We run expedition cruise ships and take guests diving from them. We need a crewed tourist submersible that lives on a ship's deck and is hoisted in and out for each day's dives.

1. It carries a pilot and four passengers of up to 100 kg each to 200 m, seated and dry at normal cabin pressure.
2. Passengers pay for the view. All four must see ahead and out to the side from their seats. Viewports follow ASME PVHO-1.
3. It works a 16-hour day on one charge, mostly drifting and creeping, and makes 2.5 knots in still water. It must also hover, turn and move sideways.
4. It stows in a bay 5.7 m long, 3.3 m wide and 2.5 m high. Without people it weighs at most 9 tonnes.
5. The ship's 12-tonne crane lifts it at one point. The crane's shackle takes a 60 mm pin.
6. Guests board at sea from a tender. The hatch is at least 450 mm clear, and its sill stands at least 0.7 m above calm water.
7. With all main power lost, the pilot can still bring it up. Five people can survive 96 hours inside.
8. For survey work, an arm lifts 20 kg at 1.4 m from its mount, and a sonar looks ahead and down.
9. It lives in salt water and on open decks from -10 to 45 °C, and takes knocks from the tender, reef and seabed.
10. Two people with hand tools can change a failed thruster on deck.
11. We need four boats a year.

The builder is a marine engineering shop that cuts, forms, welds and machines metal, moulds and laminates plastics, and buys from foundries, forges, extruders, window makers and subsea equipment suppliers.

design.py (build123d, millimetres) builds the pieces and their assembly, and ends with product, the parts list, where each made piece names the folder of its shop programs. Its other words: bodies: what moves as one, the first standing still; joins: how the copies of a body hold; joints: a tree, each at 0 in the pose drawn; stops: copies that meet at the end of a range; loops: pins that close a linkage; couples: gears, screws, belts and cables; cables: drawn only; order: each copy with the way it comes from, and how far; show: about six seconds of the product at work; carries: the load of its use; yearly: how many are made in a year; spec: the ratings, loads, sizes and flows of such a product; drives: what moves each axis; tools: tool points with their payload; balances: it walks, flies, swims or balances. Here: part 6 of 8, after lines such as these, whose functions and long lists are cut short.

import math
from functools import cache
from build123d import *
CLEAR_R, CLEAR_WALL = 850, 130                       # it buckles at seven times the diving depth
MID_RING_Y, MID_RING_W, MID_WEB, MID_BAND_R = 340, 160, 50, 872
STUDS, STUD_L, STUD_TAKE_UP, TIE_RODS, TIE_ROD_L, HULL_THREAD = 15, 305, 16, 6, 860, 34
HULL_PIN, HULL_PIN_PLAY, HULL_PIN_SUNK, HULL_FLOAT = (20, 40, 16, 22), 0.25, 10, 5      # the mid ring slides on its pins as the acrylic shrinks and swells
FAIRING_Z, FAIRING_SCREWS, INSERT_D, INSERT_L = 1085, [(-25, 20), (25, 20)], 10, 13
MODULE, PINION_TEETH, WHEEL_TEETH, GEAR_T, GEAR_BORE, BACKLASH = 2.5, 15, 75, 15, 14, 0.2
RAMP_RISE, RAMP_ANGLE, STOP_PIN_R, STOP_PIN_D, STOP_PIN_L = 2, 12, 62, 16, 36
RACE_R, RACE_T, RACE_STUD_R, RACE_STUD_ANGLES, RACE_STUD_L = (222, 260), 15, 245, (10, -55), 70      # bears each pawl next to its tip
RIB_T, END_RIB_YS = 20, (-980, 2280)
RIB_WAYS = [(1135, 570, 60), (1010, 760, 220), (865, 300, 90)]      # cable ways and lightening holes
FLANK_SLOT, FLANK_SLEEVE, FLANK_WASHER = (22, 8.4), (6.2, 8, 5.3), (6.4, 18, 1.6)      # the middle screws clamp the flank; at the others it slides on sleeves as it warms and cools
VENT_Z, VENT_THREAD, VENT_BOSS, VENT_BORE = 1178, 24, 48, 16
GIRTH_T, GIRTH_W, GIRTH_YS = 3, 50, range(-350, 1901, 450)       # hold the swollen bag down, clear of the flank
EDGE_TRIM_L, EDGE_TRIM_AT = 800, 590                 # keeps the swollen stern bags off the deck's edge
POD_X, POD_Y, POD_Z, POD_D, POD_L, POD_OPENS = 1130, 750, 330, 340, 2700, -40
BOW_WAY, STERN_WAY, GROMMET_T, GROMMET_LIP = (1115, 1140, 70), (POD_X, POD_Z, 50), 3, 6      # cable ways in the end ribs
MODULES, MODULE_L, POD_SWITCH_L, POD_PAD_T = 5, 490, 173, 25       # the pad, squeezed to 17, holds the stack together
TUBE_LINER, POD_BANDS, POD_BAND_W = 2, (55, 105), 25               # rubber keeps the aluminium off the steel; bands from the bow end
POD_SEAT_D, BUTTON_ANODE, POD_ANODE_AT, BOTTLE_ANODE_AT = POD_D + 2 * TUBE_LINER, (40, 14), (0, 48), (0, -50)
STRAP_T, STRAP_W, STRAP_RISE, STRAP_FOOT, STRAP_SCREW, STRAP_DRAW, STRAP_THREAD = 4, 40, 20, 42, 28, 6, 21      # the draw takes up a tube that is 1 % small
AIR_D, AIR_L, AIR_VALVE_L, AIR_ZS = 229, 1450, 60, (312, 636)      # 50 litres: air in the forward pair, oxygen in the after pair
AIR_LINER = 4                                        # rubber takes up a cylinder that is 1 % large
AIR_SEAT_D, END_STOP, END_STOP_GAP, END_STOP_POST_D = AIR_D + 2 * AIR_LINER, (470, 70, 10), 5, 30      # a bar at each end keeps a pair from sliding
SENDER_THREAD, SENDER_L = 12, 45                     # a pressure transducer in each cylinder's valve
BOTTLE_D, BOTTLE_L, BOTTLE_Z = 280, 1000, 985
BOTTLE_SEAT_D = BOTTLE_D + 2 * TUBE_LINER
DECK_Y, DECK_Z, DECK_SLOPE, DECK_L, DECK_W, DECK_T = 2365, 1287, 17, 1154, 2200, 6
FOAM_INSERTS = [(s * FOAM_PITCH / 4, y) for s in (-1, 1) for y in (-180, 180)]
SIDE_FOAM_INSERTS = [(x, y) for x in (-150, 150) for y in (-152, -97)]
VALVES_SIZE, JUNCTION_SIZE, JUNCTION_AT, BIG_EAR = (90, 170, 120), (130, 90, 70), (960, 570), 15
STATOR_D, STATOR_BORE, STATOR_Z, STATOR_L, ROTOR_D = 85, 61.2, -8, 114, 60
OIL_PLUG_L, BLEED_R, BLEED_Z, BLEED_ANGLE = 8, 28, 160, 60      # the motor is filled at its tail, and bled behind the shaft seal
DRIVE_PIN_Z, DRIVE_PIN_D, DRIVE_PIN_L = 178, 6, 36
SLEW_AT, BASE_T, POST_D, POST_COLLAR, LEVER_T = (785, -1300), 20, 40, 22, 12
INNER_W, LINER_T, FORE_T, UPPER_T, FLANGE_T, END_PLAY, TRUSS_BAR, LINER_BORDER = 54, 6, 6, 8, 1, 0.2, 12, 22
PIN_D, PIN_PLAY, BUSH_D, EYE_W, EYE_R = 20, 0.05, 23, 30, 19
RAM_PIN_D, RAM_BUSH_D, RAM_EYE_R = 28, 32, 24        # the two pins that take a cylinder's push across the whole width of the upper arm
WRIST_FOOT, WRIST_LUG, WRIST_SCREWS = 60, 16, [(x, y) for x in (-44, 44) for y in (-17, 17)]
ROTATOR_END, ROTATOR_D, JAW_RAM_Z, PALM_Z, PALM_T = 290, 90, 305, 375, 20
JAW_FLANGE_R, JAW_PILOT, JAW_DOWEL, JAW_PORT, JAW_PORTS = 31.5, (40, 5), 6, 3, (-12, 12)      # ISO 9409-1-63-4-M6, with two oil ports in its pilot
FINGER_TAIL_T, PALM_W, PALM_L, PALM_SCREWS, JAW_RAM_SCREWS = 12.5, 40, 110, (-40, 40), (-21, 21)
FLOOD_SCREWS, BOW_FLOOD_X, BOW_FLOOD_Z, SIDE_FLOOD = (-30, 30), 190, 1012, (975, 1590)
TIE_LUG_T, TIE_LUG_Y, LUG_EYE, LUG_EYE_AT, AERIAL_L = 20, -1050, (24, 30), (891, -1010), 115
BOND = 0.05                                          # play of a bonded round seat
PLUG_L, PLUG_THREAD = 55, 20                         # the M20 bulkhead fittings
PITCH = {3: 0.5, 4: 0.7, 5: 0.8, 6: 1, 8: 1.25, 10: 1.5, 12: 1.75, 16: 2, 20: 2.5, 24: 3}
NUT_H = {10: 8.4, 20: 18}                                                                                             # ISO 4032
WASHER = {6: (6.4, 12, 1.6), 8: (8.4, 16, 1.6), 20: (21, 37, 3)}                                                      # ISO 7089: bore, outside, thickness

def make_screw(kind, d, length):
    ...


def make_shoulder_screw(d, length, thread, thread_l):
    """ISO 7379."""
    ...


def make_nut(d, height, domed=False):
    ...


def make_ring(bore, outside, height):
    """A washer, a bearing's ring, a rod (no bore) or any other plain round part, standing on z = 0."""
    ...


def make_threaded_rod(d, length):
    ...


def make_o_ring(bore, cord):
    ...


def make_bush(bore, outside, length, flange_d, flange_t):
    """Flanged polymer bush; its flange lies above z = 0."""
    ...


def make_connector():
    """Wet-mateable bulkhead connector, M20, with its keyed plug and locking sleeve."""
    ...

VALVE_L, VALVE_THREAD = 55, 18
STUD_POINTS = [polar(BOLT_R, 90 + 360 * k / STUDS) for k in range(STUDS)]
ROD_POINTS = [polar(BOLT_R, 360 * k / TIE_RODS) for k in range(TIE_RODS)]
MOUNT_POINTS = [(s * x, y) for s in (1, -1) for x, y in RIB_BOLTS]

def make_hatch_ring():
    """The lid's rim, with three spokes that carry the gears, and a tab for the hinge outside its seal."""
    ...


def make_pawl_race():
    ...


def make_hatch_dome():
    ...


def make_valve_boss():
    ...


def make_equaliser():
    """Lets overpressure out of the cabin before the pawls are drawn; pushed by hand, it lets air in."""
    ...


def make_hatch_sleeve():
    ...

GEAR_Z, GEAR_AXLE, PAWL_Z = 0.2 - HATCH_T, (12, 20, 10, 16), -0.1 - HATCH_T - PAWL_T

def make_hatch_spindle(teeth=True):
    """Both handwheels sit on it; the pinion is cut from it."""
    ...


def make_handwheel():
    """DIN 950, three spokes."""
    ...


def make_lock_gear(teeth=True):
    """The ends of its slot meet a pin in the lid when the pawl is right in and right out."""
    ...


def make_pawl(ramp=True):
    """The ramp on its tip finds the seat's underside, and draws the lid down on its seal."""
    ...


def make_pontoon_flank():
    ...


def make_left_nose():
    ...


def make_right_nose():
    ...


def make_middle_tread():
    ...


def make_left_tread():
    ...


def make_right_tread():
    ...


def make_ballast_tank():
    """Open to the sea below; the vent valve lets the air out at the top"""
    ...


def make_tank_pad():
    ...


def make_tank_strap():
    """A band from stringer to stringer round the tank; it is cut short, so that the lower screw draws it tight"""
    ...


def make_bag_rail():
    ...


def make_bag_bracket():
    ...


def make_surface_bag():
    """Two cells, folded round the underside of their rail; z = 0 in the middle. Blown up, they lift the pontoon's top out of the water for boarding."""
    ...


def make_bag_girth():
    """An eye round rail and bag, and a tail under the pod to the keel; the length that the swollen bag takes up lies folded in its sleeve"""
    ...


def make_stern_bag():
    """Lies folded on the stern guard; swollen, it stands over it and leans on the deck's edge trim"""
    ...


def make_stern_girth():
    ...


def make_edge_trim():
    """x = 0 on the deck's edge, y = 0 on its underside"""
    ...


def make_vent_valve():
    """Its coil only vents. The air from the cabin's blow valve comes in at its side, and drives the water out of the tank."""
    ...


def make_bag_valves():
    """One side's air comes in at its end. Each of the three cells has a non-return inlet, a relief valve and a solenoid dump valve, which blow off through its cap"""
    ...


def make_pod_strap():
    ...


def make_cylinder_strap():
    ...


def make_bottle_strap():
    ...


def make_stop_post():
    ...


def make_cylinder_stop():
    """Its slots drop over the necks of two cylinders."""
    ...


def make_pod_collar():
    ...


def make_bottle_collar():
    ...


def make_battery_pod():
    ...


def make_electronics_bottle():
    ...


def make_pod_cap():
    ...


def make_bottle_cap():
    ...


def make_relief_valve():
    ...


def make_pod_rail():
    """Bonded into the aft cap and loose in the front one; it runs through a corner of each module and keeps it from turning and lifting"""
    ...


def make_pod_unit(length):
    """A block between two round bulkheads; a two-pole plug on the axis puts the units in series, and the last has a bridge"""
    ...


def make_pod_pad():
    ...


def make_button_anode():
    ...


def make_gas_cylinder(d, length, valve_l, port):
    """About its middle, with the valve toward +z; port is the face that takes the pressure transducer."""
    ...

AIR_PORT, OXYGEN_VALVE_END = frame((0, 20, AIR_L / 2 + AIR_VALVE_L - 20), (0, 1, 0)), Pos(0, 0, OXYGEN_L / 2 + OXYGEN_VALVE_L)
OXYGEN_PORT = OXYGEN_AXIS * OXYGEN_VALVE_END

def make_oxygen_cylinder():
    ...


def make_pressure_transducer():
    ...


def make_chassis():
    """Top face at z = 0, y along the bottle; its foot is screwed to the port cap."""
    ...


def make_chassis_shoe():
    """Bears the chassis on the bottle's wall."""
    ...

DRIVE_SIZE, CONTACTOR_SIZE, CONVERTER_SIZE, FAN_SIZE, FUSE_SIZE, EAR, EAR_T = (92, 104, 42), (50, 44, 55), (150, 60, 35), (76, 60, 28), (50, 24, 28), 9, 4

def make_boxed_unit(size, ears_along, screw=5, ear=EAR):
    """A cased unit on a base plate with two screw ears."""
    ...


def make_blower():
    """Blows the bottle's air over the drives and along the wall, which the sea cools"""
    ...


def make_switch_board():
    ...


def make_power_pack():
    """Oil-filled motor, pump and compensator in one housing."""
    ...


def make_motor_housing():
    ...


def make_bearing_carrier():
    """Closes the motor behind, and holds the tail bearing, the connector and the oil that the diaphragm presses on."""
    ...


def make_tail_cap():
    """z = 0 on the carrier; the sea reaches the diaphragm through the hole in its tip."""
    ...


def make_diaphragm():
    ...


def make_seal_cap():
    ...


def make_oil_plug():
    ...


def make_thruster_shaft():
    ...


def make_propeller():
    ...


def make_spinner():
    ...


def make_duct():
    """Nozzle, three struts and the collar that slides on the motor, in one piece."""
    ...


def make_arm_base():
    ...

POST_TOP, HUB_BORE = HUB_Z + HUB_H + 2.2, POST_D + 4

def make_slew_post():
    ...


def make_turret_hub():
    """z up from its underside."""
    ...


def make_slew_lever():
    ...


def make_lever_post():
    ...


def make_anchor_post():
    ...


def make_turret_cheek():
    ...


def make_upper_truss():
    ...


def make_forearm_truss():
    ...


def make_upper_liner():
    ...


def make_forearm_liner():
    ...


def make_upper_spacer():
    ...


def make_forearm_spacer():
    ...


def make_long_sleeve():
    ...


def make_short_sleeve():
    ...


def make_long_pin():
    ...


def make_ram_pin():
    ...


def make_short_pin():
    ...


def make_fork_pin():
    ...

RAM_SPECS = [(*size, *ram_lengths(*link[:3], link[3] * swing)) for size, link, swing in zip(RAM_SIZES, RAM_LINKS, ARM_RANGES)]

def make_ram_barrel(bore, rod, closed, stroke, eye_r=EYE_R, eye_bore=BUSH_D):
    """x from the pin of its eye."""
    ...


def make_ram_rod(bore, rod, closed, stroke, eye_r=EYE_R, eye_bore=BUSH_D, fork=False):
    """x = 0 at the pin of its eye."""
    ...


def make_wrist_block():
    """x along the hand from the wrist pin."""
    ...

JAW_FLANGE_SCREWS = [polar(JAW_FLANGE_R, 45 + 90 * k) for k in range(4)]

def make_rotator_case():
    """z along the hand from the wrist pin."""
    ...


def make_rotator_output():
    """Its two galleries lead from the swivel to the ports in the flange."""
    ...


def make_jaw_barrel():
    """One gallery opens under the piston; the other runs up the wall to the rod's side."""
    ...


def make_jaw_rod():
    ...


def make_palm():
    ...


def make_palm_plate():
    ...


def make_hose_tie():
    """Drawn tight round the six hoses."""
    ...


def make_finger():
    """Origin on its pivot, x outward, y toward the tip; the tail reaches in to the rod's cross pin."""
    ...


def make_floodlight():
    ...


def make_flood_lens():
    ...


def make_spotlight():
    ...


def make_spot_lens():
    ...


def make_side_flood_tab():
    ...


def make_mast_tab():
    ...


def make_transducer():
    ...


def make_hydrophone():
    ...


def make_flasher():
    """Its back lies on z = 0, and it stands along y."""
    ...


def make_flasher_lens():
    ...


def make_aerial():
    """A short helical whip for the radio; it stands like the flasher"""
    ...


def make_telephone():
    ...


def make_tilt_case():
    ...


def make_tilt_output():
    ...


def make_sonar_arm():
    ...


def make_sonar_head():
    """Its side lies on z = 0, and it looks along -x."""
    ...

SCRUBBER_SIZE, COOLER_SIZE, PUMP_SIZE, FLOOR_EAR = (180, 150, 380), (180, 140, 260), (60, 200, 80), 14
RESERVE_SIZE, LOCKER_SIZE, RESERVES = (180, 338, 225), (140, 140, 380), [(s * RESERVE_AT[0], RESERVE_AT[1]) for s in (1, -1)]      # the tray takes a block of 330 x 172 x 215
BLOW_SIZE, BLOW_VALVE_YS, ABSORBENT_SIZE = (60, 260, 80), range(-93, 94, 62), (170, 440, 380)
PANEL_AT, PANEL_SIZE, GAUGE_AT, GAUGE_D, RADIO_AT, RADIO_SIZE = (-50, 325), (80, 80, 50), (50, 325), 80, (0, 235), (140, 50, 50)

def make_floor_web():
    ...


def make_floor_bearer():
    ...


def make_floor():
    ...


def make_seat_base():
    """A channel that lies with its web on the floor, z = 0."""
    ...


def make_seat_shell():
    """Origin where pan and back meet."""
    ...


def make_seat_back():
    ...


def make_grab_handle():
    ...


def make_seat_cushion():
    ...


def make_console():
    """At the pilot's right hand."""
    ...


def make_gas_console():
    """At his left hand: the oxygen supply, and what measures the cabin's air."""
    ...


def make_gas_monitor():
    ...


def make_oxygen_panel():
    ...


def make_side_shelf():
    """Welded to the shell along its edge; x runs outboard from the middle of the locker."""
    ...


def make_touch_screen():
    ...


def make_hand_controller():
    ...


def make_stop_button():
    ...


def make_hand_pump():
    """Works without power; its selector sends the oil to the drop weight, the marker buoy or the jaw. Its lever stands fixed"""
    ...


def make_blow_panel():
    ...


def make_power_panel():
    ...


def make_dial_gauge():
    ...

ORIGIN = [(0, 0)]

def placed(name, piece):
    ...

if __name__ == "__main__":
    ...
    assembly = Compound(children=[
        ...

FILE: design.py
        *placed("Balancer screw", make_screw("ISO4762", 8, 20)),  # Balancer screw
        *placed("Hatch ring", make_hatch_ring()),  # Hatch ring
        *placed("Hatch dome", make_hatch_dome()),  # Hatch dome
        *placed("Hatch sleeve", make_hatch_sleeve()),  # Hatch sleeve
        *placed("Hatch seal", make_o_ring(580, 6)),  # Hatch seal
        *placed("Hatch spindle", make_hatch_spindle()),  # Hatch spindle
        *placed("Spindle seal", make_o_ring(20, 3)),  # Spindle seal
        *placed("Handwheel", make_handwheel()),  # Handwheel
        *placed("Handwheel pin", make_ring(0, 6, 40)),  # Handwheel pin
        *placed("Lock gear", make_lock_gear()),  # Lock gear
        *placed("Gear bush", make_ring(12, GEAR_BORE, GEAR_T)),  # Gear bush
        *placed("Gear washer", make_ring(12.5, 28, 4)),  # Gear washer
        *placed("Gear axle", make_shoulder_screw(*GEAR_AXLE)),  # Gear axle
        *placed("Stop pin", make_ring(0, STOP_PIN_D, STOP_PIN_L)),  # Stop pin
        *placed("Pawl", make_pawl()),  # Pawl
        *placed("Pawl screw", make_screw("ISO4762", 8, 25)),  # Pawl screw
        *placed("Pawl race", make_pawl_race()),  # Pawl race
        *placed("Race stud", make_threaded_rod(10, RACE_STUD_L)),  # Race stud
        *placed("Race nut", make_nut(10, NUT_H[10])),  # Race nut
        *placed("Valve boss", make_valve_boss()),  # Valve boss
        *placed("Equalising valve", make_equaliser()),  # Equalising valve
        *placed("Ballast tank", make_ballast_tank()),  # Ballast tank
        *placed("Tank pad", make_tank_pad()),  # Tank pad
        *placed("Tank strap", make_tank_strap()),  # Tank strap
        *placed("Tank strap washer", make_ring(*WASHER[8])),  # Tank strap washer

        *placed("Tank strap screw", make_screw("ISO4762", 8, 12)),  # Tank strap screw
        *placed("Bag bracket", make_bag_bracket()),  # Bag bracket
        *placed("Bag rail", make_bag_rail()),  # Bag rail
        *placed("Surface bag", make_surface_bag()),  # Surface bag
        *placed("Bag bolt", make_screw("ISO4017", 12, 30)),  # Bag bolt
        *placed("Bag girth", make_bag_girth()),  # Bag girth
        *placed("Girth bolt", make_screw("ISO4017", 10, 16)),  # Girth bolt
        *placed("Stern bag", make_stern_bag()),  # Stern bag
        *placed("Stern girth", make_stern_girth()),  # Stern girth
        *placed("Bag valves", make_bag_valves()),  # Bag valves
        *placed("Bag valve screw", make_screw("ISO4762", 8, 16)),  # Bag valve screw
        *placed("Edge trim", make_edge_trim()),  # Edge trim
        *placed("Vent boss", make_ring(VENT_THREAD, VENT_BOSS, VENT_BOSS)),  # Vent boss
        *placed("Vent valve", make_vent_valve()),  # Vent valve
        *placed("Pontoon flank", make_pontoon_flank()),  # Pontoon flank
        *placed("Left nose", make_left_nose()),  # Left nose
        *placed("Right nose", make_right_nose()),  # Right nose
        *placed("Flank sleeve", make_ring(*FLANK_SLEEVE)),  # Flank sleeve
        *placed("Flank washer", make_ring(*FLANK_WASHER)),  # Flank washer
        *placed("Flank screw", make_screw("ISO7380", 6, 16)),  # Flank screw
        *placed("Middle tread", make_middle_tread()),  # Middle tread
        *placed("Left tread", make_left_tread()),  # Left tread
        *placed("Right tread", make_right_tread()),  # Right tread
        *placed("Battery pod", make_battery_pod()),  # Battery pod
        *placed("Pod collar", make_pod_collar()),  # Pod collar
        *placed("Pod rail", make_pod_rail()),  # Pod rail
        *placed("Battery module", make_pod_unit(MODULE_L)),  # Battery module
        *placed("Pod switch", make_pod_unit(POD_SWITCH_L)),  # Pod switch
        *placed("Pod pad", make_pod_pad()),  # Pod pad
        *placed("Pod liner", make_ring(POD_D, POD_SEAT_D, STRAP_W)),  # Pod liner
        *placed("Pod band", make_ring(POD_D, POD_D + 4, POD_BAND_W)),  # Pod band
        *placed("Cap anode", make_button_anode()),  # Cap anode
        *placed("Pod cap", make_pod_cap()),  # Pod cap
        *placed("Pod seal", make_o_ring(300, 6)),  # Pod seal
        *placed("Pod screw", make_screw("ISO4762", 6, 35)),  # Pod screw
        *placed("Relief valve", make_relief_valve()),  # Relief valve
        *placed("Pod connector", make_connector()),  # Pod connector
        *placed("Pod strap", make_pod_strap()),  # Pod strap
        *placed("Cylinder strap", make_cylinder_strap()),  # Cylinder strap
        *placed("Bottle strap", make_bottle_strap()),  # Bottle strap
        *placed("Strap screw", make_screw("ISO4017", 10, 25)),  # Strap screw
        *placed("Air cylinder", make_gas_cylinder(AIR_D, AIR_L, AIR_VALVE_L, AIR_PORT)),  # Air cylinder
        *placed("Reserve oxygen", make_gas_cylinder(AIR_D, AIR_L, AIR_VALVE_L, AIR_PORT)),  # Reserve oxygen
        *placed("Trim tank", make_gas_cylinder(AIR_D, AIR_L, AIR_VALVE_L, AIR_PORT)),  # Trim tank
        *placed("Cylinder liner", make_ring(AIR_D, AIR_SEAT_D, STRAP_W)),  # Cylinder liner
        *placed("Stop post", make_stop_post()),  # Stop post
        *placed("Cylinder stop", make_cylinder_stop()),  # Cylinder stop
        *placed("Stop bolt", make_screw("ISO4017", 12, 30)),  # Stop bolt
        *placed("Oxygen cylinder", make_oxygen_cylinder()),  # Oxygen cylinder
        *placed("Cradle screw", make_screw("ISO4017", 8, 16)),  # Cradle screw
        *placed("Pressure transducer", make_pressure_transducer()),  # Pressure transducer
        *placed("Electronics bottle", make_electronics_bottle()),  # Electronics bottle
        *placed("Bottle collar", make_bottle_collar()),  # Bottle collar
        *placed("Bottle liner", make_ring(BOTTLE_D, BOTTLE_SEAT_D, STRAP_W)),  # Bottle liner
        *placed("Bottle cap", make_bottle_cap()),  # Bottle cap
        *placed("Bottle seal", make_o_ring(240, 6)),  # Bottle seal
        *placed("Bottle screw", make_screw("ISO4762", 6, 35)),  # Bottle screw
        *placed("Bottle connector", make_connector()),  # Bottle connector
        *placed("Chassis", make_chassis()),  # Chassis
        *placed("Chassis screw", make_screw("ISO4762", 8, 20)),  # Chassis screw
        *placed("Chassis shoe", make_chassis_shoe()),  # Chassis shoe
        *placed("Shoe screw", make_screw("ISO4762", 5, 20)),  # Shoe screw
        *placed("Motor drive", make_boxed_unit(DRIVE_SIZE, 1)),  # Motor drive
        *placed("Contactor", make_boxed_unit(CONTACTOR_SIZE, 0)),  # Contactor
        *placed("Converter", make_boxed_unit(CONVERTER_SIZE, 0)),  # Converter
        *placed("Blower", make_blower()),  # Blower
        *placed("Pack fuse", make_boxed_unit(FUSE_SIZE, 0)),  # Pack fuse
        *placed("Leak probe", make_boxed_unit(FUSE_SIZE, 0)),  # Leak probe
        *placed("Unit screw", make_screw("ISO4762", 5, 10)),  # Unit screw
        *placed("Switch board", make_switch_board()),  # Switch board
        *placed("Standoff", make_ring(3, 4.2, 12)),  # Standoff
        *placed("Board screw", make_screw("ISO4762", 3, 8)),  # Board screw
        *placed("Power pack", make_power_pack()),  # Power pack
        *placed("Pack screw", make_screw("ISO4017", 10, 20)),  # Pack screw
        *placed("Valve block", make_boxed_unit(VALVES_SIZE, 1, 10, BIG_EAR)),  # Valve block
        *placed("Valve screw", make_screw("ISO4762", 10, 16)),  # Valve screw
        *placed("Junction box", make_boxed_unit(JUNCTION_SIZE, 0, 10, BIG_EAR)),  # Junction box
        *placed("Junction screw", make_screw("ISO4017", 10, 20)),  # Junction screw
        *placed("Motor housing", make_motor_housing()),  # Motor housing
        *placed("Stator", make_ring(STATOR_BORE, STATOR_D - BOND, STATOR_L)),  # Stator
        *placed("Rotor", make_ring(20 + BOND, ROTOR_D, STATOR_L)),  # Rotor
        *placed("Thruster shaft", make_thruster_shaft()),  # Thruster shaft
        *placed("Bearing outer ring", make_ring(27.6, 42, 12)),  # Bearing outer ring
        *placed("Bearing inner ring", make_ring(20, 27, 12)),  # Bearing inner ring
        *placed("Tail bearing outer ring", make_ring(21, 32, 9)),  # Tail bearing outer ring
        *placed("Tail bearing inner ring", make_ring(15, 20.4, 9)),  # Tail bearing inner ring
        *placed("Bearing carrier", make_bearing_carrier()),  # Bearing carrier
        *placed("Carrier seal", make_o_ring(80, 3)),  # Carrier seal
        *placed("Diaphragm", make_diaphragm()),  # Diaphragm
        *placed("Tail cap", make_tail_cap()),  # Tail cap
        *placed("Tail screw", make_screw("ISO4762", 4, 60)),  # Tail screw
        *placed("Oil plug", make_oil_plug()),  # Oil plug
        *placed("Thruster connector", make_connector()),  # Thruster connector
        *placed("Seal cap", make_seal_cap()),  # Seal cap
        *placed("Cap seal", make_o_ring(38, 2)),  # Cap seal
        *placed("Shaft seal", make_ring(20, 35, 7)),  # Shaft seal
        *placed("Seal cap screw", make_screw("ISO4762", 5, 16)),  # Seal cap screw
        *placed("Duct", make_duct()),  # Duct
        *placed("Duct washer", make_ring(*WASHER[6])),  # Duct washer
        *placed("Duct screw", make_screw("ISO4762", 6, 20)),  # Duct screw
        *placed("Drive pin", make_ring(0, DRIVE_PIN_D, DRIVE_PIN_L)),  # Drive pin
        *placed("Propeller", make_propeller()),  # Propeller
        *placed("Spinner", make_spinner()),  # Spinner
        *placed("Spinner screw", make_screw("ISO4762", 8, 30)),  # Spinner screw
        *placed("Mount screw", make_screw("ISO4762", 8, 25)),  # Mount screw
        *placed("Arm base", make_arm_base()),  # Arm base
        *placed("Base bolt", make_screw("ISO4017", 10, 30)),  # Base bolt
        *placed("Slew post", make_slew_post()),  # Slew post
        *placed("Turret hub", make_turret_hub()),  # Turret hub
        *placed("Slew bush", make_bush(POST_D, HUB_BORE, 30, 52, 2)),  # Slew bush
        *placed("Post washer", make_ring(13.5, 44, 4)),  # Post washer
        *placed("Post bolt", make_screw("ISO4017", 12, 25)),  # Post bolt
        *placed("Slew lever", make_slew_lever()),  # Slew lever
        *placed("Lever screw", make_screw("ISO4762", 10, 25)),  # Lever screw
        *placed("Turret cheek", make_turret_cheek()),  # Turret cheek
        *placed("Cheek screw", make_screw("ISO4762", 8, 25)),  # Cheek screw
        *placed("Lever post", make_lever_post()),  # Lever post
        *placed("Anchor post", make_anchor_post()),  # Anchor post
        *placed("Ram barrel", make_ram_barrel(*RAM_SPECS[0])),  # Ram barrel
        *placed("Ram rod", make_ram_rod(*RAM_SPECS[0])),  # Ram rod
        *placed("Shoulder ram barrel", make_ram_barrel(*RAM_SPECS[1])),  # Shoulder ram barrel
        *placed("Shoulder ram rod", make_ram_rod(*RAM_SPECS[1], RAM_EYE_R, RAM_BUSH_D)),  # Shoulder ram rod
        *placed("Elbow ram barrel", make_ram_barrel(*RAM_SPECS[2], RAM_EYE_R, RAM_BUSH_D)),  # Elbow ram barrel
        *placed("Elbow ram rod", make_ram_rod(*RAM_SPECS[2])),  # Elbow ram rod
        *placed("Wrist ram barrel", make_ram_barrel(*RAM_SPECS[3])),  # Wrist ram barrel
        *placed("Wrist ram rod", make_ram_rod(*RAM_SPECS[3], fork=True)),  # Wrist ram rod
        *placed("Upper liner", make_upper_liner()),  # Upper liner
        *placed("Upper truss", make_upper_truss()),  # Upper truss
        *placed("Forearm liner", make_forearm_liner()),  # Forearm liner
        *placed("Forearm truss", make_forearm_truss()),  # Forearm truss
        *placed("Upper spacer", make_upper_spacer()),  # Upper spacer
        *placed("Forearm spacer", make_forearm_spacer()),  # Forearm spacer
        *placed("Spacer screw", make_screw("ISO7380", 8, 25)),  # Spacer screw
        *placed("Pivot bush", make_bush(PIN_D, BUSH_D, 12, 30, FLANGE_T)),  # Pivot bush
        *placed("Long pin", make_long_pin()),  # Long pin
        *placed("Ram pin", make_ram_pin()),  # Ram pin
        *placed("Short pin", make_short_pin()),  # Short pin
        *placed("Fork pin", make_fork_pin()),  # Fork pin
        *placed("Eye bush", make_ring(PIN_D, BUSH_D, EYE_W)),  # Eye bush
        *placed("Ram bush", make_ring(RAM_PIN_D, RAM_BUSH_D, EYE_W)),  # Ram bush
        *placed("Pin washer", make_ring(8.4, 24, 2)),  # Pin washer
        *placed("Ram pin washer", make_ring(8.4, 35, 2)),  # Ram pin washer
        *placed("Pin screw", make_screw("ISO7380", 8, 16)),  # Pin screw
        *placed("Long sleeve", make_long_sleeve()),  # Long sleeve
        *placed("Short sleeve", make_short_sleeve()),  # Short sleeve
        *placed("Wrist block", make_wrist_block()),  # Wrist block
        *placed("Rotator case", make_rotator_case()),  # Rotator case
        *placed("Rotator output", make_rotator_output()),  # Rotator output
        *placed("Rotator screw", make_screw("ISO4762", 6, 25)),  # Rotator screw
        *placed("Jaw barrel", make_jaw_barrel()),  # Jaw barrel
        *placed("Jaw rod", make_jaw_rod()),  # Jaw rod
        *placed("Jaw screw", make_screw("ISO4762", 6, 18)),  # Jaw screw
        *placed("Jaw dowel", make_ring(0, JAW_DOWEL, 12)),  # Jaw dowel
        *placed("Port seal", make_o_ring(5, 1.5)),  # Port seal
        *placed("Palm", make_palm()),  # Palm
        *placed("Palm screw", make_screw("ISO4762", 6, 30)),  # Palm screw
        *placed("Palm plate", make_palm_plate()),  # Palm plate
        *placed("Hose tie", make_hose_tie()),  # Hose tie
        *placed("Palm plate screw", make_screw("ISO4762", 6, 20)),  # Palm plate screw
        *placed("Finger", make_finger()),  # Finger
        *placed("Finger pivot", make_shoulder_screw(12, 50, 10, 16)),  # Finger pivot
        *placed("Pivot nut", make_nut(10, 5)),  # Pivot nut
        *placed("Cross pin", make_ring(0, 10, 36)),  # Cross pin
        *placed("Floodlight", make_floodlight()),  # Floodlight
        *placed("Flood lens", make_flood_lens()),  # Flood lens
        *placed("Flood screw", make_screw("ISO4762", 6, 20)),  # Flood screw
        *placed("Side flood tab", make_side_flood_tab()),  # Side flood tab
        *placed("Mast tab", make_mast_tab()),  # Mast tab
        *placed("Tab screw", make_screw("ISO4762", 8, 20)),  # Tab screw
        *placed("Flasher", make_flasher()),  # Flasher
        *placed("Flasher lens", make_flasher_lens()),  # Flasher lens
        *placed("Telephone transducer", make_telephone()),  # Telephone transducer
        *placed("Aerial", make_aerial()),  # Aerial
        *placed("Mast screw", make_screw("ISO4762", 8, 20)),  # Mast screw
        *placed("Spotlight", make_spotlight()),  # Spotlight
        *placed("Spot lens", make_spot_lens()),  # Spot lens
        *placed("Top spot screw", make_screw("ISO4017", 10, 35)),  # Top spot screw
        *placed("Lamp screw", make_screw("ISO4017", 10, 20)),  # Lamp screw
        *placed("Tracking transducer", make_transducer()),  # Tracking transducer
        *placed("Hydrophone", make_hydrophone()),  # Hydrophone
        *placed("Hydrophone nut", make_nut(20, NUT_H[20])),  # Hydrophone nut
        *placed("Tilt case", make_tilt_case()),  # Tilt case
        *placed("Tilt output", make_tilt_output()),  # Tilt output
        *placed("Tilt screw", make_screw("ISO4762", 6, 14)),  # Tilt screw
        *placed("Sonar arm", make_sonar_arm()),  # Sonar arm
        *placed("Sonar head", make_sonar_head()),  # Sonar head
        *placed("Sonar screw", make_screw("ISO4762", 6, 14)),  # Sonar screw
        *placed("Floor web", make_floor_web()),  # Floor web
        *placed("Floor bearer", make_floor_bearer()),  # Floor bearer
        *placed("Floor", make_floor()),  # Floor
        *placed("Floor screw", make_screw("ISO7380", 8, 16)),  # Floor screw
        *placed("Seat base", make_seat_base()),  # Seat base
        *placed("Seat shell", make_seat_shell()),  # Seat shell
        *placed("Seat cushion", make_seat_cushion()),  # Seat cushion
        *placed("Seat back", make_seat_back()),  # Seat back
        *placed("Grab handle", make_grab_handle()),  # Grab handle
        *placed("Seat screw", make_screw("ISO4762", 8, 14)),  # Seat screw
        *placed("Console", make_console()),  # Console
        *placed("Power panel", make_power_panel()),  # Power panel
        *placed("Depth gauge", make_dial_gauge()),  # Depth gauge
        *placed("Telephone set", make_boxed_unit(RADIO_SIZE, 0)),  # Telephone set
        *placed("Panel screw", make_screw("ISO4762", 5, 10)),  # Panel screw
        *placed("Touch screen", make_touch_screen()),  # Touch screen
        *placed("Screen screw", make_screw("ISO4762", 4, 12)),  # Screen screw
        *placed("Hand controller", make_hand_controller()),  # Hand controller
        *placed("Controller screw", make_screw("ISO4762", 5, 10)),  # Controller screw
        *placed("Stop button", make_stop_button()),  # Stop button
        *placed("Stop button nut", make_ring(22, 30, 6)),  # Stop button nut
        *placed("Gas console", make_gas_console()),  # Gas console
        *placed("Gas monitor", make_gas_monitor()),  # Gas monitor
        *placed("Barometer", make_dial_gauge()),  # Barometer
        *placed("Oxygen panel", make_oxygen_panel()),  # Oxygen panel
        *placed("Monitor screw", make_screw("ISO4762", 5, 10)),  # Monitor screw
        *placed("Side shelf", make_side_shelf()),  # Side shelf
        *placed("Absorbent locker", make_boxed_unit(ABSORBENT_SIZE, 1, 8, FLOOR_EAR)),  # Absorbent locker
        *placed("Shelf screw", make_screw("ISO4762", 8, 12)),  # Shelf screw
        *placed("Scrubber", make_boxed_unit(SCRUBBER_SIZE, 0, 8, FLOOR_EAR)),  # Scrubber
        *placed("Air cooler", make_boxed_unit(COOLER_SIZE, 0, 8, FLOOR_EAR)),  # Air cooler
        *placed("Hand pump", make_hand_pump()),  # Hand pump
        *placed("Blow panel", make_blow_panel()),  # Blow panel
        *placed("Emergency battery", make_boxed_unit(RESERVE_SIZE, 1, 8, FLOOR_EAR)),  # Emergency battery
        *placed("Breathing sets", make_boxed_unit(LOCKER_SIZE, 1, 8, FLOOR_EAR)),  # Breathing sets
        *placed("Plant screw", make_screw("ISO4762", 8, 12)),  # Plant screw
    ])


# ================================================================ the product
STEEL, STAINLESS, ALLOY, SHEET_ALLOY, ACETAL = "structural steel S355", "stainless steel 316", "aluminium 6061-T6", "aluminium 5052-H32", "acetal (POM)"
BLACK, GREY, SILVER, RED, BRIGHT = "#15171b paint", "#3b3f45 paint", "#c4c8cc paint", "#d0242a paint", "stainless steel"
BLACK_ANODISED, GREY_ANODISED = "#1b1d21 anodised aluminium", "#75797d anodised aluminium"


def made(folder, material, finish, **more):
    return {"folder": folder, "material": material, "finish": finish, **more}


def bought(name, finish, material=None, grams=None, *threads):
    entry = {"bought": name, "finish": finish, "material": material, "grams": grams, "threads": list(threads)}
    return {key: value for key, value in entry.items() if value}


def fastener(name):
    return bought(name, BRIGHT, STAINLESS)


def grommet(way):
    return bought(f"grommet of rubber edge trim for {RIB_T} mm plate, joined to a ring of {way[2]}", "black rubber", "rubber EPDM")


def thread(male, d, pitch, start, end):
    return {"male": male, "d": d, "pitch": pitch, "from": list(start), "to": list(end)}


def tapped(d, depth, points, z, way):
    return [thread(False, d, PITCH[d], (*p, z), (*p, z + way * depth)) for p in points]


def shoulder_screw(d, length, thread_d, thread_l):
    return bought(f"shoulder screw ISO 7379, {d} x {length}, M{thread_d}", BRIGHT, STAINLESS, None, thread(True, thread_d, PITCH[thread_d], (0, 0, -length), (0, 0, -length - thread_l)))


MOTOR = "frameless brushless motor 260 V 2.5 kW, 15 Nm, with Hall sensors"
ARM_CYLINDERS = [f"double-acting hydraulic cylinder {bore}/{rod} x {stroke:.0f}, {closed:.0f} between pins, 100 bar" for bore, rod, closed, stroke in RAM_SPECS]
JAW_CYLINDER, ROTATOR = "double-acting hydraulic cylinder 32/16 x 24, fed through its flange", "hydraulic wrist motor 50 cc with bearings, two-way swivel and ISO 9409-1-63 flange, 100 bar"
FLOOD_LAMP, SPOT_LAMP = "subsea LED floodlight 24 V 60 W", "subsea LED spotlight 24 V 20 W"
TILT_UNIT, STOP = "subsea rotary actuator 24 V 12 W, 14 Nm, with worm gear and potentiometer", "emergency stop switch 22 mm, two break contacts, 24 V 3 A"
PIN_PULLER, BALANCER = "subsea hydraulic pin puller, 30 mm pin, 100 bar, spring return", "counterbalance hinge with friction brake, 290 Nm"
BUOY, FLASHER = "marker buoy with 300 m of line, in a canister with hydraulic latch", "self-contained subsea flasher and pinger with its own cells"
LINER = bought(f"neoprene strip {STRAP_W} x {TUBE_LINER}, joined to a ring", "black rubber", "rubber CR")
CONNECTOR = bought("subsea bulkhead connector M20 with keyed plug, 600 V 80 A", "black rubber", STAINLESS, 160, thread(True, 20, 2.5, (0, 0, 0), (0, 0, -PLUG_THREAD)))
RING_THREADS = (tapped(16, HULL_THREAD + STUD_TAKE_UP + 3, STUD_POINTS, MID_RING_W / 2, -1) + tapped(20, HULL_THREAD + 3, ROD_POINTS, -MID_RING_W / 2, 1)
                + tapped(16, HULL_THREAD + 3 - HULL_PIN_SUNK, MOUNT_POINTS, HULL_PIN_SUNK - MID_RING_W / 2, 1))
AIR_GAUGE_PORT, OXYGEN_GAUGE_PORT = (thread(False, SENDER_THREAD, 1.5, port.position, (port * Pos(0, 0, -SENDER_THREAD - 3)).position) for port in (AIR_PORT, OXYGEN_PORT))

# Every screw and nut is set with thread locker.
PIECES = {
    "Port keel": made("port_keel", STEEL, BLACK),
    "Starboard keel": made("starboard_keel", STEEL, BLACK),
    "Skid": made("skid", STEEL, BLACK),
    "Cross member": made("cross_member", STEEL, BLACK),
    "Keel cap": made("keel_cap", STEEL, BLACK),
    "Corner plate": made("corner_plate", STEEL, BLACK),
    "Port housing": made("port_housing", STEEL, BLACK),
    "Starboard housing": made("starboard_housing", STEEL, BLACK),
    "Wing plate": made("wing_plate", STEEL, BLACK),
    "Bumper": made("bumper", ACETAL, "black plastic"),
    "Bumper washer": fastener("ISO7089 M8"),
    "Bumper bolt": fastener("ISO4017 M8x20"),
    "Housing bolt": fastener("ISO4017 M8x16"),
    "Mid rib": made("mid_rib", STEEL, BLACK),
    "Aft rib": made("aft_rib", STEEL, BLACK),
    "End rib": made("end_rib", STEEL, BLACK),
    "Port rail": made("port_rail", STEEL, BLACK),
    "Starboard rail": made("starboard_rail", STEEL, BLACK),
    "Rail cap": made("rail_cap", STEEL, BLACK),
    "Rail doubler": made("rail_doubler", STEEL, BLACK),
    "Upper guard": made("upper_guard", STEEL, BLACK),
    "Middle guard": made("middle_guard", STEEL, BLACK),
    "Lower guard": made("lower_guard", STEEL, BLACK),
    "Stern guard": made("stern_guard", STEEL, BLACK),
    "Guard lug": made("guard_lug", STEEL, BLACK),
    "Port strut": made("port_strut", STEEL, BLACK),
    "Starboard strut": made("starboard_strut", STEEL, BLACK),
    "Stern post": made("stern_post", STEEL, BLACK),
    "Rack": made("rack", STEEL, BLACK),
    "Weight beam": made("weight_beam", STEEL, BLACK),
    "Thruster hoop": made("thruster_hoop", STEEL, BLACK),
    "Thruster mount": made("thruster_mount", STEEL, BLACK),
    "Mount gusset": made("mount_gusset", STEEL, BLACK),
    "Cable duct": made("cable_duct", STEEL, BLACK),
    "Cage rod": made("cage_rod", STEEL, BLACK),
    "Cage hub": made("cage_hub", STEEL, BLACK),
    "Stringer": made("stringer", STEEL, BLACK),
    "Top stringer": made("top_stringer", STEEL, BLACK),
    "Side deck": made("side_deck", SHEET_ALLOY, BLACK),
    "Side deck screw": fastener("ISO7380 M6x12"),
    "Step": made("step", STEEL, BLACK),
    "Bow flood tab": made("bow_flood_tab", STEEL, BLACK),
    "Spot tab": made("spot_tab", STEEL, BLACK),
    "Tie lug": made("tie_lug", STEEL, BLACK),
    "Lug eye": bought(f"stainless bush {LUG_EYE[0]} x {LUG_EYE[1]} x {TIE_LUG_T}", BRIGHT, STAINLESS, 40),
    "Platform": made("platform", STEEL, BLACK),
    "Cable band": bought("band clamp 75 mm, stainless", BRIGHT, STAINLESS, 35),
    "Rib grommet": grommet(RIB_WAYS[0]),
    "Loom grommet": grommet(RIB_WAYS[1]),
    "Bow grommet": grommet(BOW_WAY),
    "Stern grommet": grommet(STERN_WAY),
    "Anode": bought("bolt-on zinc anode 2.5 kg", "zinc", "zinc", 2500),
    "Anode screw": fastener("ISO4762 M10x16"),
    "Deck girder": made("deck_girder", STEEL, BLACK),
    "Deck beam": made("deck_beam", STEEL, BLACK),
    "Aft deck": made("aft_deck", SHEET_ALLOY, GREY),
    "Deck screw": fastener("ISO7380 M8x20"),
    "Sea cooler": bought("keel cooler 1.5 kW for 40 bar outside", "copper", STAINLESS, 3500),
    "Cooler screw": fastener("ISO4762 M6x10"),
    "Buoyancy block": bought("buoyancy block 71 l for 500 m, closed-cell PVC with four M8 inserts", "black plastic", "PVC", 17800, *tapped(8, 16, FOAM_INSERTS, 0, -1)),
    "Block screw": fastener("ISO7380 M8x20"),
    "Foam bar": made("foam_bar", STEEL, BLACK),
    "Short foam bar": made("short_foam_bar", STEEL, BLACK),
    "Foam bar screw": fastener("ISO7380 M8x25"),
    "Side block": bought("buoyancy block 73 l for 500 m, closed-cell PVC with four M8 inserts", "black plastic", "PVC", 18300, *tapped(8, 16, SIDE_FOAM_INSERTS, 0, -1)),
    "Side block screw": fastener("ISO4762 M8x35"),
    "Marker buoy": bought(BUOY, "black plastic", "HDPE", 4500),
    "Buoy float": bought(BUOY, "yellow plastic", "HDPE", 1500),
    "Buoy screw": fastener("ISO4762 M6x12"),
    "Drop weight": made("drop_weight", STEEL, BLACK),
    "Weight lug": made("weight_lug", STEEL, BLACK),
    "Release case": bought(PIN_PULLER, BRIGHT, STAINLESS, 2700),
    "Release pin": bought(PIN_PULLER, "chrome", STAINLESS, 620),
    "Release screw": fastener("ISO4762 M10x30"),
    "Trim rack": made("trim_rack", STEEL, BLACK),
    "Trim weight": made("trim_weight", STEEL, BLACK),
    "Trim bolt": fastener("ISO4762 M8x70"),
    "Aft ring": made("aft_ring", STEEL, SILVER),
    "Shell hub": made("shell_hub", STEEL, GREY),
    "Upper shell": made("upper_shell", STEEL, GREY),
    "Lower shell": made("lower_shell", STEEL, GREY),
    "Dished end": made("dished_end", STEEL, GREY),
    "Penetrator plate": made("penetrator_plate", STAINLESS, GREY),
    "Hull penetrator": CONNECTOR,
    "Pipe penetrator": bought("hull penetrator M20 for 8 mm pipe, 400 bar", BRIGHT, STAINLESS, 150, thread(True, 20, 2.5, (0, 0, 0), (0, 0, -PLUG_THREAD))),
    "Hull valve": bought("needle valve M20 for 8 mm pipe, 400 bar", BRIGHT, STAINLESS, 230, thread(True, 20, 2.5, (0, 0, 0), (0, 0, -VALVE_THREAD))),
    "Lifting cheek": made("lifting_cheek", STEEL, BLACK),
    "Lifting pin": made("lifting_pin", STAINLESS, BRIGHT),
    "Hull gasket": made("hull_gasket", "rubber CR", "black rubber"),
    "Window seat": made("window_seat", STAINLESS, BRIGHT),
    "Seat bed": bought("epoxy chocking resin, a paste for marine bearing seats, 150 MPa in compression", "grey plastic", "resin", 6000),
    "Clear cylinder": bought(f"cast acrylic cylinder window to PVHO-1, {2 * CLEAR_R} x {CLEAR_WALL}", "clear", "acrylic"),
    "Mid ring": made("mid_ring", STAINLESS, BRIGHT, threads=RING_THREADS),
    "Window seal": bought("neoprene cord 25 x 25, joined to a ring", "black rubber", "rubber CR"),
    "Window band": made("window_band", STEEL, SILVER),
    "Dome pilot": made("dome_pilot", "rubber CR", "black rubber"),
    "Tie rod": fastener(f"ROD M20x{TIE_ROD_L}"),
    "Disc springs": bought("stack of 24 disc springs DIN 2093 A 40, stainless, 61 free", BRIGHT, STAINLESS, 390),
    "Tie rod nut": fastener("ISO4032 M20"),
    "Dome": bought("cast acrylic hemispherical window to PVHO-1, 1650 x 80", "clear", "acrylic"),
    "Dome gasket": bought("neoprene strip 55 x 8, joined to a ring", "black rubber", "rubber CR"),
    "Hold down ring": made("hold_down_ring", STAINLESS, BRIGHT),
    "Dome stud": fastener(f"ROD M16x{STUD_L}"),
    "Dome nut": fastener("DIN1587 M16"),
    "Hull pin": shoulder_screw(*HULL_PIN),
    "Hull washer": fastener("ISO7089 M20"),
    "Hull bolt": shoulder_screw(*HULL_PIN),
    "Cover post": made("cover_post", STEEL, GREY),
    "Aft cover": made("aft_cover", "ASA", RED),
    "Cover washer": fastener("ISO7089 M8"),
    "Cover screw": fastener("ISO7380 M8x20"),
    "Cleat": bought("mooring cleat 400 mm, two holes", BLACK_ANODISED, ALLOY, 650),
    "Cleat screw": fastener("ISO4762 M8x65"),
    "Rail fairing": made("rail_fairing", "PA12", RED),
    "Fairing insert": bought("knurled heat-set insert M8 x 13", BRIGHT, STAINLESS, 4, thread(False, 8, 1.25, (0, 0, 0), (0, 0, INSERT_L))),
    "Fairing screw": fastener("ISO4762 M8x35"),
    "Trunk": made("trunk", STEEL, GREY),
    "Hatch seat": made("hatch_seat", STAINLESS, BLACK),
    "Seat lug": made("seat_lug", STAINLESS, BLACK),
    "Lid lug": made("lid_lug", STAINLESS, BLACK),
    "Hinge pin": made("hinge_pin", STAINLESS, BRIGHT),
    "Balancer case": bought(BALANCER, BLACK, STAINLESS, 7200),
    "Balancer arm": bought(BALANCER, BLACK, STAINLESS, 2000),
    "Balancer screw": fastener("ISO4762 M8x20"),
    "Hatch ring": made("hatch_ring", STAINLESS, BLACK),
    "Hatch dome": made("hatch_dome", STAINLESS, BRIGHT),
    "Hatch sleeve": made("hatch_sleeve", STAINLESS, BRIGHT),
    "Hatch seal": bought("ORING 580x6", "black rubber", "rubber NBR"),
    "Hatch spindle": made("hatch_spindle", STAINLESS, BRIGHT),
    "Spindle seal": bought("ORING 20x3", "black rubber", "rubber NBR"),
    "Handwheel": bought("handwheel DIN 950, 220 mm, bore 20", BRIGHT, STAINLESS, 1400),
    "Handwheel pin": fastener("ISO2338 6x40"),
    "Lock gear": made("lock_gear", STAINLESS, BRIGHT),
    "Gear bush": bought("plain bronze bush 12 x 14 x 15", "bronze", "phosphor bronze", 5),
    "Gear washer": bought("thrust washer 12 x 28 x 4, bronze", "bronze", "phosphor bronze", 17),
    "Gear axle": shoulder_screw(*GEAR_AXLE),
    "Stop pin": fastener(f"ISO2338 {STOP_PIN_D}x{STOP_PIN_L}"),
    "Pawl": made("pawl", STAINLESS, BRIGHT),
    "Pawl screw": fastener("ISO4762 M8x25"),
    "Pawl race": made("pawl_race", STAINLESS, BRIGHT),
    "Race stud": fastener(f"ROD M10x{RACE_STUD_L}"),
    "Race nut": fastener("ISO4032 M10"),
    "Valve boss": made("valve_boss", STAINLESS, BRIGHT),
    "Equalising valve": bought("cabin relief and equalising valve M20, opens at 30 mbar", BRIGHT, STAINLESS, 160, thread(True, 20, 2.5, (0, 0, 0), (0, 0, -PLUG_THREAD))),
    "Ballast tank": made("ballast_tank", "HDPE", "black plastic"),
    "Tank pad": made("tank_pad", "rubber CR", "black rubber"),
    "Tank strap": made("tank_strap", STAINLESS, BRIGHT, flexible=True),
    "Tank strap washer": fastener("ISO7089 M8"),
    "Tank strap screw": fastener("ISO4762 M8x12"),
    "Bag bracket": made("bag_bracket", STEEL, BLACK),
    "Bag rail": made("bag_rail", STEEL, BLACK),
    "Surface bag": bought("buoyancy tube 1000 l of coated fabric in two cells, 0.3 bar, in an elastic sleeve", "black rubber", "rubber CR", 13000),
    "Bag bolt": fastener("ISO4017 M12x30"),
    "Bag girth": bought(f"girth of coated webbing {GIRTH_W} x {GIRTH_T}, 20 kN, with an eye and a steel end plate", "#55585c rubber", "rubber CR", 450),
    "Girth bolt": fastener("ISO4017 M10x16"),
    "Stern bag": bought("buoyancy tube 300 l of coated fabric, 0.3 bar, in an elastic sleeve", "black rubber", "rubber CR", 4000),
    "Stern girth": bought(f"cinch strap of coated webbing {GIRTH_W} x {GIRTH_T}, 20 kN", "#55585c rubber", "rubber CR", 200),
    "Bag valves": bought("subsea valve block for three air cells, 24 V 24 W with RS-485: non-return inlets, relief valves 0.3 bar, dump valves shut without current", BLACK_ANODISED, ALLOY, 2200),
    "Bag valve screw": fastener("ISO4762 M8x16"),
    "Edge trim": bought(f"rubber edge trim for {DECK_T} mm plate, {EDGE_TRIM_L} long", "black rubber", "rubber EPDM"),
    "Vent boss": bought("spin-weld tank boss M24", "black plastic", "HDPE", 60, *tapped(VENT_THREAD, VENT_BOSS, ORIGIN, 0, 1)),
    "Vent valve": bought("subsea solenoid vent valve 24 V 12 W, shut without current, M24 port, with non-return air inlet", BLACK, STAINLESS, 1100, thread(True, VENT_THREAD, 3, (0, 0, 0), (0, 0, 1 - VENT_BOSS))),
    "Pontoon flank": made("pontoon_flank", "ASA", RED, inside=BLACK),
    "Left nose": made("left_nose", "ASA", RED, inside=BLACK),
    "Right nose": made("right_nose", "ASA", RED, inside=BLACK),
    "Flank sleeve": bought("stainless spacer sleeve {} x {} x {}".format(*FLANK_SLEEVE), BRIGHT, STAINLESS, 1),
    "Flank washer": bought("washer ISO 7093, 6 mm", BRIGHT, STAINLESS, 3),
    "Flank screw": fastener("ISO7380 M6x16"),
    "Middle tread": made("middle_tread", "rubber EPDM", "#3c3e42 rubber"),
    "Left tread": made("left_tread", "rubber EPDM", "#3c3e42 rubber"),
    "Right tread": made("right_tread", "rubber EPDM", "#3c3e42 rubber"),
    "Battery pod": made("battery_pod", ALLOY, GREY),
    "Pod collar": made("pod_collar", ALLOY, GREY),
    "Pod rail": made("pod_rail", ALLOY, "aluminium"),
    "Battery module": bought("lithium-ion battery module 52 V 4.2 kWh with BMS, fuse and thermistors, on four plastic feet", "blue plastic", "ABS V0", 38000),
    "Pod switch": bought("battery disconnect unit 300 V 80 A: a contactor at each pole, precharge, fuse, insulation monitor and leak probe", "black plastic", "ABS V0", 4500),
    "Pod pad": made("pod_pad", "foam", "black plastic"),
    "Pod liner": LINER,
    "Pod band": bought(f"rubber-lined band clamp {POD_D} mm, stainless", BRIGHT, STAINLESS, 230),
    "Cap anode": bought("zinc button anode 40 mm with M6 stud", "zinc", "zinc", 105, thread(True, 6, 1, (0, 0, 0), (0, 0, -10))),
    "Pod cap": made("pod_cap", ALLOY, GREY_ANODISED),
    "Pod seal": bought("ORING 300x6", "black rubber", "rubber NBR"),
    "Pod screw": fastener("ISO4762 M6x35"),
    "Relief valve": bought("pressure relief valve M20", BRIGHT, STAINLESS, 90, thread(True, 20, 2.5, (0, 0, 0), (0, 0, -PLUG_THREAD))),
    "Pod connector": CONNECTOR,
    "Pod strap": made("pod_strap", STAINLESS, BRIGHT),

    "Cylinder strap": made("cylinder_strap", STAINLESS, BRIGHT),
    "Bottle strap": made("bottle_strap", STAINLESS, BRIGHT),
    "Strap screw": fastener("ISO4017 M10x25"),
    "Air cylinder": bought("air cylinder 50 l 300 bar with valve, and regulator for 10 bar over the sea", GREY, "alloy steel 42CrMo4", 82000, AIR_GAUGE_PORT),
    "Reserve oxygen": bought("oxygen cylinder 50 l 200 bar with valve, reducer and flow limiter", "white paint", "alloy steel 42CrMo4", 76000, AIR_GAUGE_PORT),
    "Trim tank": bought("variable buoyancy vessel 50 l 40 bar with flood and blow valves 24 V", GREY, STAINLESS, 45000, AIR_GAUGE_PORT),
    "Cylinder liner": bought(f"neoprene strip {STRAP_W} x {AIR_LINER}, joined to a ring", "black rubber", "rubber CR"),
    "Stop post": made("stop_post", STEEL, BLACK),
    "Cylinder stop": made("cylinder_stop", STEEL, BLACK),
    "Stop bolt": fastener("ISO4017 M12x30"),
    "Oxygen cylinder": bought("oxygen cylinder 7 l 300 bar with valve, reducer, flow limiter and cradle", GREY, "alloy steel 42CrMo4", 15000, OXYGEN_GAUGE_PORT),
    "Cradle screw": fastener("ISO4017 M8x16"),
    "Pressure transducer": bought("subsea pressure transducer 400 bar, clean for oxygen, M12 x 1.5, 24 V 0.5 W with RS-485", BRIGHT, STAINLESS, 110, thread(True, SENDER_THREAD, 1.5, (0, 0, 0), (0, 0, -SENDER_THREAD))),
    "Electronics bottle": made("electronics_bottle", ALLOY, BLACK_ANODISED),
    "Bottle collar": made("bottle_collar", ALLOY, BLACK_ANODISED),
    "Bottle liner": LINER,
    "Bottle cap": made("bottle_cap", ALLOY, BLACK_ANODISED),
    "Bottle seal": bought("ORING 240x6", "black rubber", "rubber NBR"),
    "Bottle screw": fastener("ISO4762 M6x35"),
    "Bottle connector": CONNECTOR,
    "Chassis": made("chassis", SHEET_ALLOY, "aluminium"),
    "Chassis screw": fastener("ISO4762 M8x20"),
    "Chassis shoe": made("chassis_shoe", ACETAL, "black plastic"),
    "Shoe screw": fastener("ISO4762 M5x20"),
    "Motor drive": bought("brushless motor drive 300 V 20 A with Hall inputs and RS-485", BLACK_ANODISED, ALLOY, 650),
    "Contactor": bought("sealed DC contactor 450 V 100 A with precharge resistor, coil 24 V 3 W", "black plastic", "PBT-GF30 V0", 260),
    "Converter": bought("isolated DC converter 260 V to 28 V 1000 W, fused, with a diode for parallel running", "aluminium", ALLOY, 700),
    "Blower": bought("blower 24 V 8 W", "black plastic", "PBT-GF30 V0", 90),
    "Pack fuse": bought("DC fuse 10 A 450 V in its holder", "black plastic", "PBT-GF30 V0", 45),
    "Leak probe": bought("leak and temperature sensor 24 V with RS-485", "black plastic", "PBT-GF30 V0", 40),
    "Unit screw": fastener("ISO4762 M5x10"),
    "Switch board": made("switch_board", "FR4", "green plastic"),
    "Standoff": fastener("STANDOFF M3x12"),
    "Board screw": fastener("ISO4762 M3x8"),
    "Power pack": bought("subsea hydraulic power pack 260 V 1.1 kW, 100 bar, 5 l/min, with drive and compensator", BLACK, ALLOY, 28000),
    "Pack screw": fastener("ISO4017 M10x20"),
    "Valve block": bought("six-function solenoid valve pack 24 V with load-holding valves, and an emergency port that opens the jaw", BLACK_ANODISED, ALLOY, 7000),
    "Valve screw": fastener("ISO4762 M10x16"),
    "Junction box": bought("oil-filled subsea junction box with glands, 600 V", BLACK_ANODISED, ALLOY, 1500),
    "Junction screw": fastener("ISO4017 M10x20"),
    "Motor housing": made("motor_housing", ALLOY, GREY_ANODISED),
    "Stator": bought(MOTOR, "copper", "electrical steel M270-35A", 2050),
    "Rotor": bought(MOTOR, "steel", "steel C45", 2150),
    "Thruster shaft": made("thruster_shaft", STAINLESS, BRIGHT),
    "Bearing outer ring": bought("BEARING 6004", "steel"),
    "Bearing inner ring": bought("BEARING 6004", "steel"),
    "Tail bearing outer ring": bought("BEARING 6002", "steel"),
    "Tail bearing inner ring": bought("BEARING 6002", "steel"),
    "Bearing carrier": made("bearing_carrier", ALLOY, GREY_ANODISED),
    "Carrier seal": bought("ORING 80x3", "black rubber", "rubber NBR"),
    "Diaphragm": bought("rolling diaphragm 60 mm", "black rubber", "rubber NBR", 9),
    "Tail cap": made("tail_cap", ALLOY, GREY_ANODISED),
    "Tail screw": fastener("ISO4762 M4x60"),
    "Oil plug": bought(f"taper plug M6 x {OIL_PLUG_L} with hexagon socket", BRIGHT, STAINLESS, 1.5, thread(True, 6, 1, (0, 0, 0), (0, 0, -OIL_PLUG_L))),
    "Thruster connector": CONNECTOR,
    "Seal cap": made("seal_cap", ALLOY, GREY_ANODISED),
    "Cap seal": bought("ORING 38x2", "black rubber", "rubber NBR"),
    "Shaft seal": bought("rotary shaft seal 20 x 35 x 7, stainless spring", "black rubber", "rubber FKM", 8),
    "Seal cap screw": fastener("ISO4762 M5x16"),
    "Duct": made("duct", "PA12", "#2b2e33 plastic"),
    "Duct washer": fastener("ISO7089 M6"),
    "Duct screw": fastener("ISO4762 M6x20"),
    "Drive pin": fastener(f"ISO2338 {DRIVE_PIN_D}x{DRIVE_PIN_L}"),
    "Propeller": made("propeller", "PA12", "#2b2e33 plastic"),
    "Spinner": made("spinner", ALLOY, BLACK_ANODISED),
    "Spinner screw": fastener("ISO4762 M8x30"),
    "Mount screw": fastener("ISO4762 M8x25"),
    "Arm base": made("arm_base", STAINLESS, BLACK),
    "Base bolt": fastener("ISO4017 M10x30"),
    "Slew post": made("slew_post", STAINLESS, BRIGHT),
    "Turret hub": made("turret_hub", ALLOY, BLACK_ANODISED),
    "Slew bush": bought("flanged polymer bush 40 x 44 x 30", "#c9b458 plastic", ACETAL, 14),
    "Post washer": bought("washer ISO 7094, 12 mm", BRIGHT, STAINLESS, 43),
    "Post bolt": fastener("ISO4017 M12x25"),
    "Slew lever": made("slew_lever", STAINLESS, BRIGHT),
    "Lever screw": fastener("ISO4762 M10x25"),
    "Turret cheek": made("turret_cheek", ALLOY, BLACK_ANODISED),
    "Cheek screw": fastener("ISO4762 M8x25"),
    "Lever post": made("lever_post", STAINLESS, BRIGHT),
    "Anchor post": made("anchor_post", STAINLESS, BRIGHT),
    "Ram barrel": bought(ARM_CYLINDERS[0], GREY, STAINLESS, 1620),
    "Ram rod": bought(ARM_CYLINDERS[0], "chrome", STAINLESS, 960),
    "Shoulder ram barrel": bought(ARM_CYLINDERS[1], GREY, STAINLESS, 1510),
    "Shoulder ram rod": bought(ARM_CYLINDERS[1], "chrome", STAINLESS, 1030),
    "Elbow ram barrel": bought(ARM_CYLINDERS[2], GREY, STAINLESS, 1730),
    "Elbow ram rod": bought(ARM_CYLINDERS[2], "chrome", STAINLESS, 950),
    "Wrist ram barrel": bought(ARM_CYLINDERS[3], BLACK, STAINLESS, 980),
    "Wrist ram rod": bought(ARM_CYLINDERS[3], "chrome", STAINLESS, 520),
    "Upper liner": made("upper_liner", ALLOY, BLACK_ANODISED),
    "Upper truss": made("upper_truss", STAINLESS, BRIGHT),
    "Forearm liner": made("forearm_liner", ALLOY, BLACK_ANODISED),
    "Forearm truss": made("forearm_truss", STAINLESS, BRIGHT),
    "Upper spacer": made("upper_spacer", ALLOY, BLACK_ANODISED),
    "Forearm spacer": made("forearm_spacer", ALLOY, BLACK_ANODISED),
    "Spacer screw": fastener("ISO7380 M8x25"),
    "Pivot bush": bought("flanged polymer bush 20 x 23 x 12", "#c9b458 plastic", ACETAL, 3),
    "Long pin": made("long_pin", STAINLESS, BRIGHT),
    "Ram pin": made("ram_pin", STAINLESS, BRIGHT),
    "Short pin": made("short_pin", STAINLESS, BRIGHT),
    "Fork pin": made("fork_pin", STAINLESS, BRIGHT),
    "Eye bush": bought("plain polymer bush 20 x 23 x 30", "#c9b458 plastic", ACETAL, 4),
    "Ram bush": bought(f"plain polymer bush {RAM_PIN_D} x {RAM_BUSH_D} x {EYE_W}", "#c9b458 plastic", ACETAL, 8),
    "Pin washer": bought("washer ISO 7093, 8 mm", BRIGHT, STAINLESS, 6),
    "Ram pin washer": bought("wide washer 8.4 x 35 x 2", BRIGHT, STAINLESS, 14),
    "Pin screw": fastener("ISO7380 M8x16"),
    "Long sleeve": made("long_sleeve", ACETAL, "black plastic"),
    "Short sleeve": made("short_sleeve", ACETAL, "black plastic"),
    "Wrist block": made("wrist_block", ALLOY, BLACK_ANODISED),
    "Rotator case": bought(ROTATOR, BLACK_ANODISED, ALLOY, 3800, *tapped(6, 14, WRIST_SCREWS, WRIST_FOOT, 1)),
    "Rotator output": bought(ROTATOR, BLACK, STAINLESS, 900, *tapped(6, 13, JAW_FLANGE_SCREWS, JAW_RAM_Z, -1)),
    "Rotator screw": fastener("ISO4762 M6x25"),
    "Jaw barrel": bought(JAW_CYLINDER, BLACK_ANODISED, ALLOY, 380, *tapped(6, 14, [(x, 0) for x in JAW_RAM_SCREWS], PALM_Z, -1)),
    "Jaw rod": bought(JAW_CYLINDER, "chrome", STAINLESS, 240),
    "Jaw screw": fastener("ISO4762 M6x18"),
    "Jaw dowel": fastener(f"ISO2338 {JAW_DOWEL}x12"),
    "Port seal": bought("ORING 5x1.5", "black rubber", "rubber NBR"),
    "Palm": made("palm", ALLOY, BLACK_ANODISED),
    "Palm screw": fastener("ISO4762 M6x30"),
    "Palm plate": made("palm_plate", STAINLESS, BRIGHT),
    "Hose tie": {**bought("cable tie 12 mm, stainless", BRIGHT, STAINLESS, 10), "flexible": True},
    "Palm plate screw": fastener("ISO4762 M6x20"),
    "Finger": made("finger", ALLOY, BLACK_ANODISED),
    "Finger pivot": shoulder_screw(12, 50, 10, 16),
    "Pivot nut": fastener("ISO4035 M10"),
    "Cross pin": fastener("ISO2338 10x36"),
    "Floodlight": bought(FLOOD_LAMP, BLACK_ANODISED, ALLOY, 1300, *tapped(6, 14, [(0, y) for y in FLOOD_SCREWS], 0, 1)),
    "Flood lens": bought(FLOOD_LAMP, "#8fa3b5 plastic", "PC", 50),
    "Flood screw": fastener("ISO4762 M6x20"),
    "Side flood tab": made("side_flood_tab", STEEL, BLACK),
    "Mast tab": made("mast_tab", STEEL, BLACK),
    "Tab screw": fastener("ISO4762 M8x20"),
    "Flasher": bought(FLASHER, BLACK_ANODISED, ALLOY, 325, *tapped(8, 16, ORIGIN, 0, 1)),
    "Flasher lens": bought(FLASHER, "clear", "PC", 25),
    "Telephone transducer": bought("underwater telephone transducer 7 and 25 kHz", "black plastic", "PA6", 450, *tapped(8, 16, ORIGIN, 0, 1)),
    "Aerial": bought("pressure-proof helical VHF aerial", "black rubber", "PA6", 120, *tapped(8, 16, ORIGIN, 0, 1)),
    "Mast screw": fastener("ISO4762 M8x20"),
    "Spotlight": bought(SPOT_LAMP, BLACK_ANODISED, ALLOY, 650, *tapped(10, 20, ORIGIN, 0, 1)),
    "Spot lens": bought(SPOT_LAMP, "chrome", "glass", 35),
    "Top spot screw": fastener("ISO4017 M10x35"),
    "Lamp screw": fastener("ISO4017 M10x20"),
    "Tracking transducer": bought("acoustic tracking transducer 24 V 5 W", "black plastic", "PA6", 500, *tapped(10, 20, ORIGIN, 0, 1)),
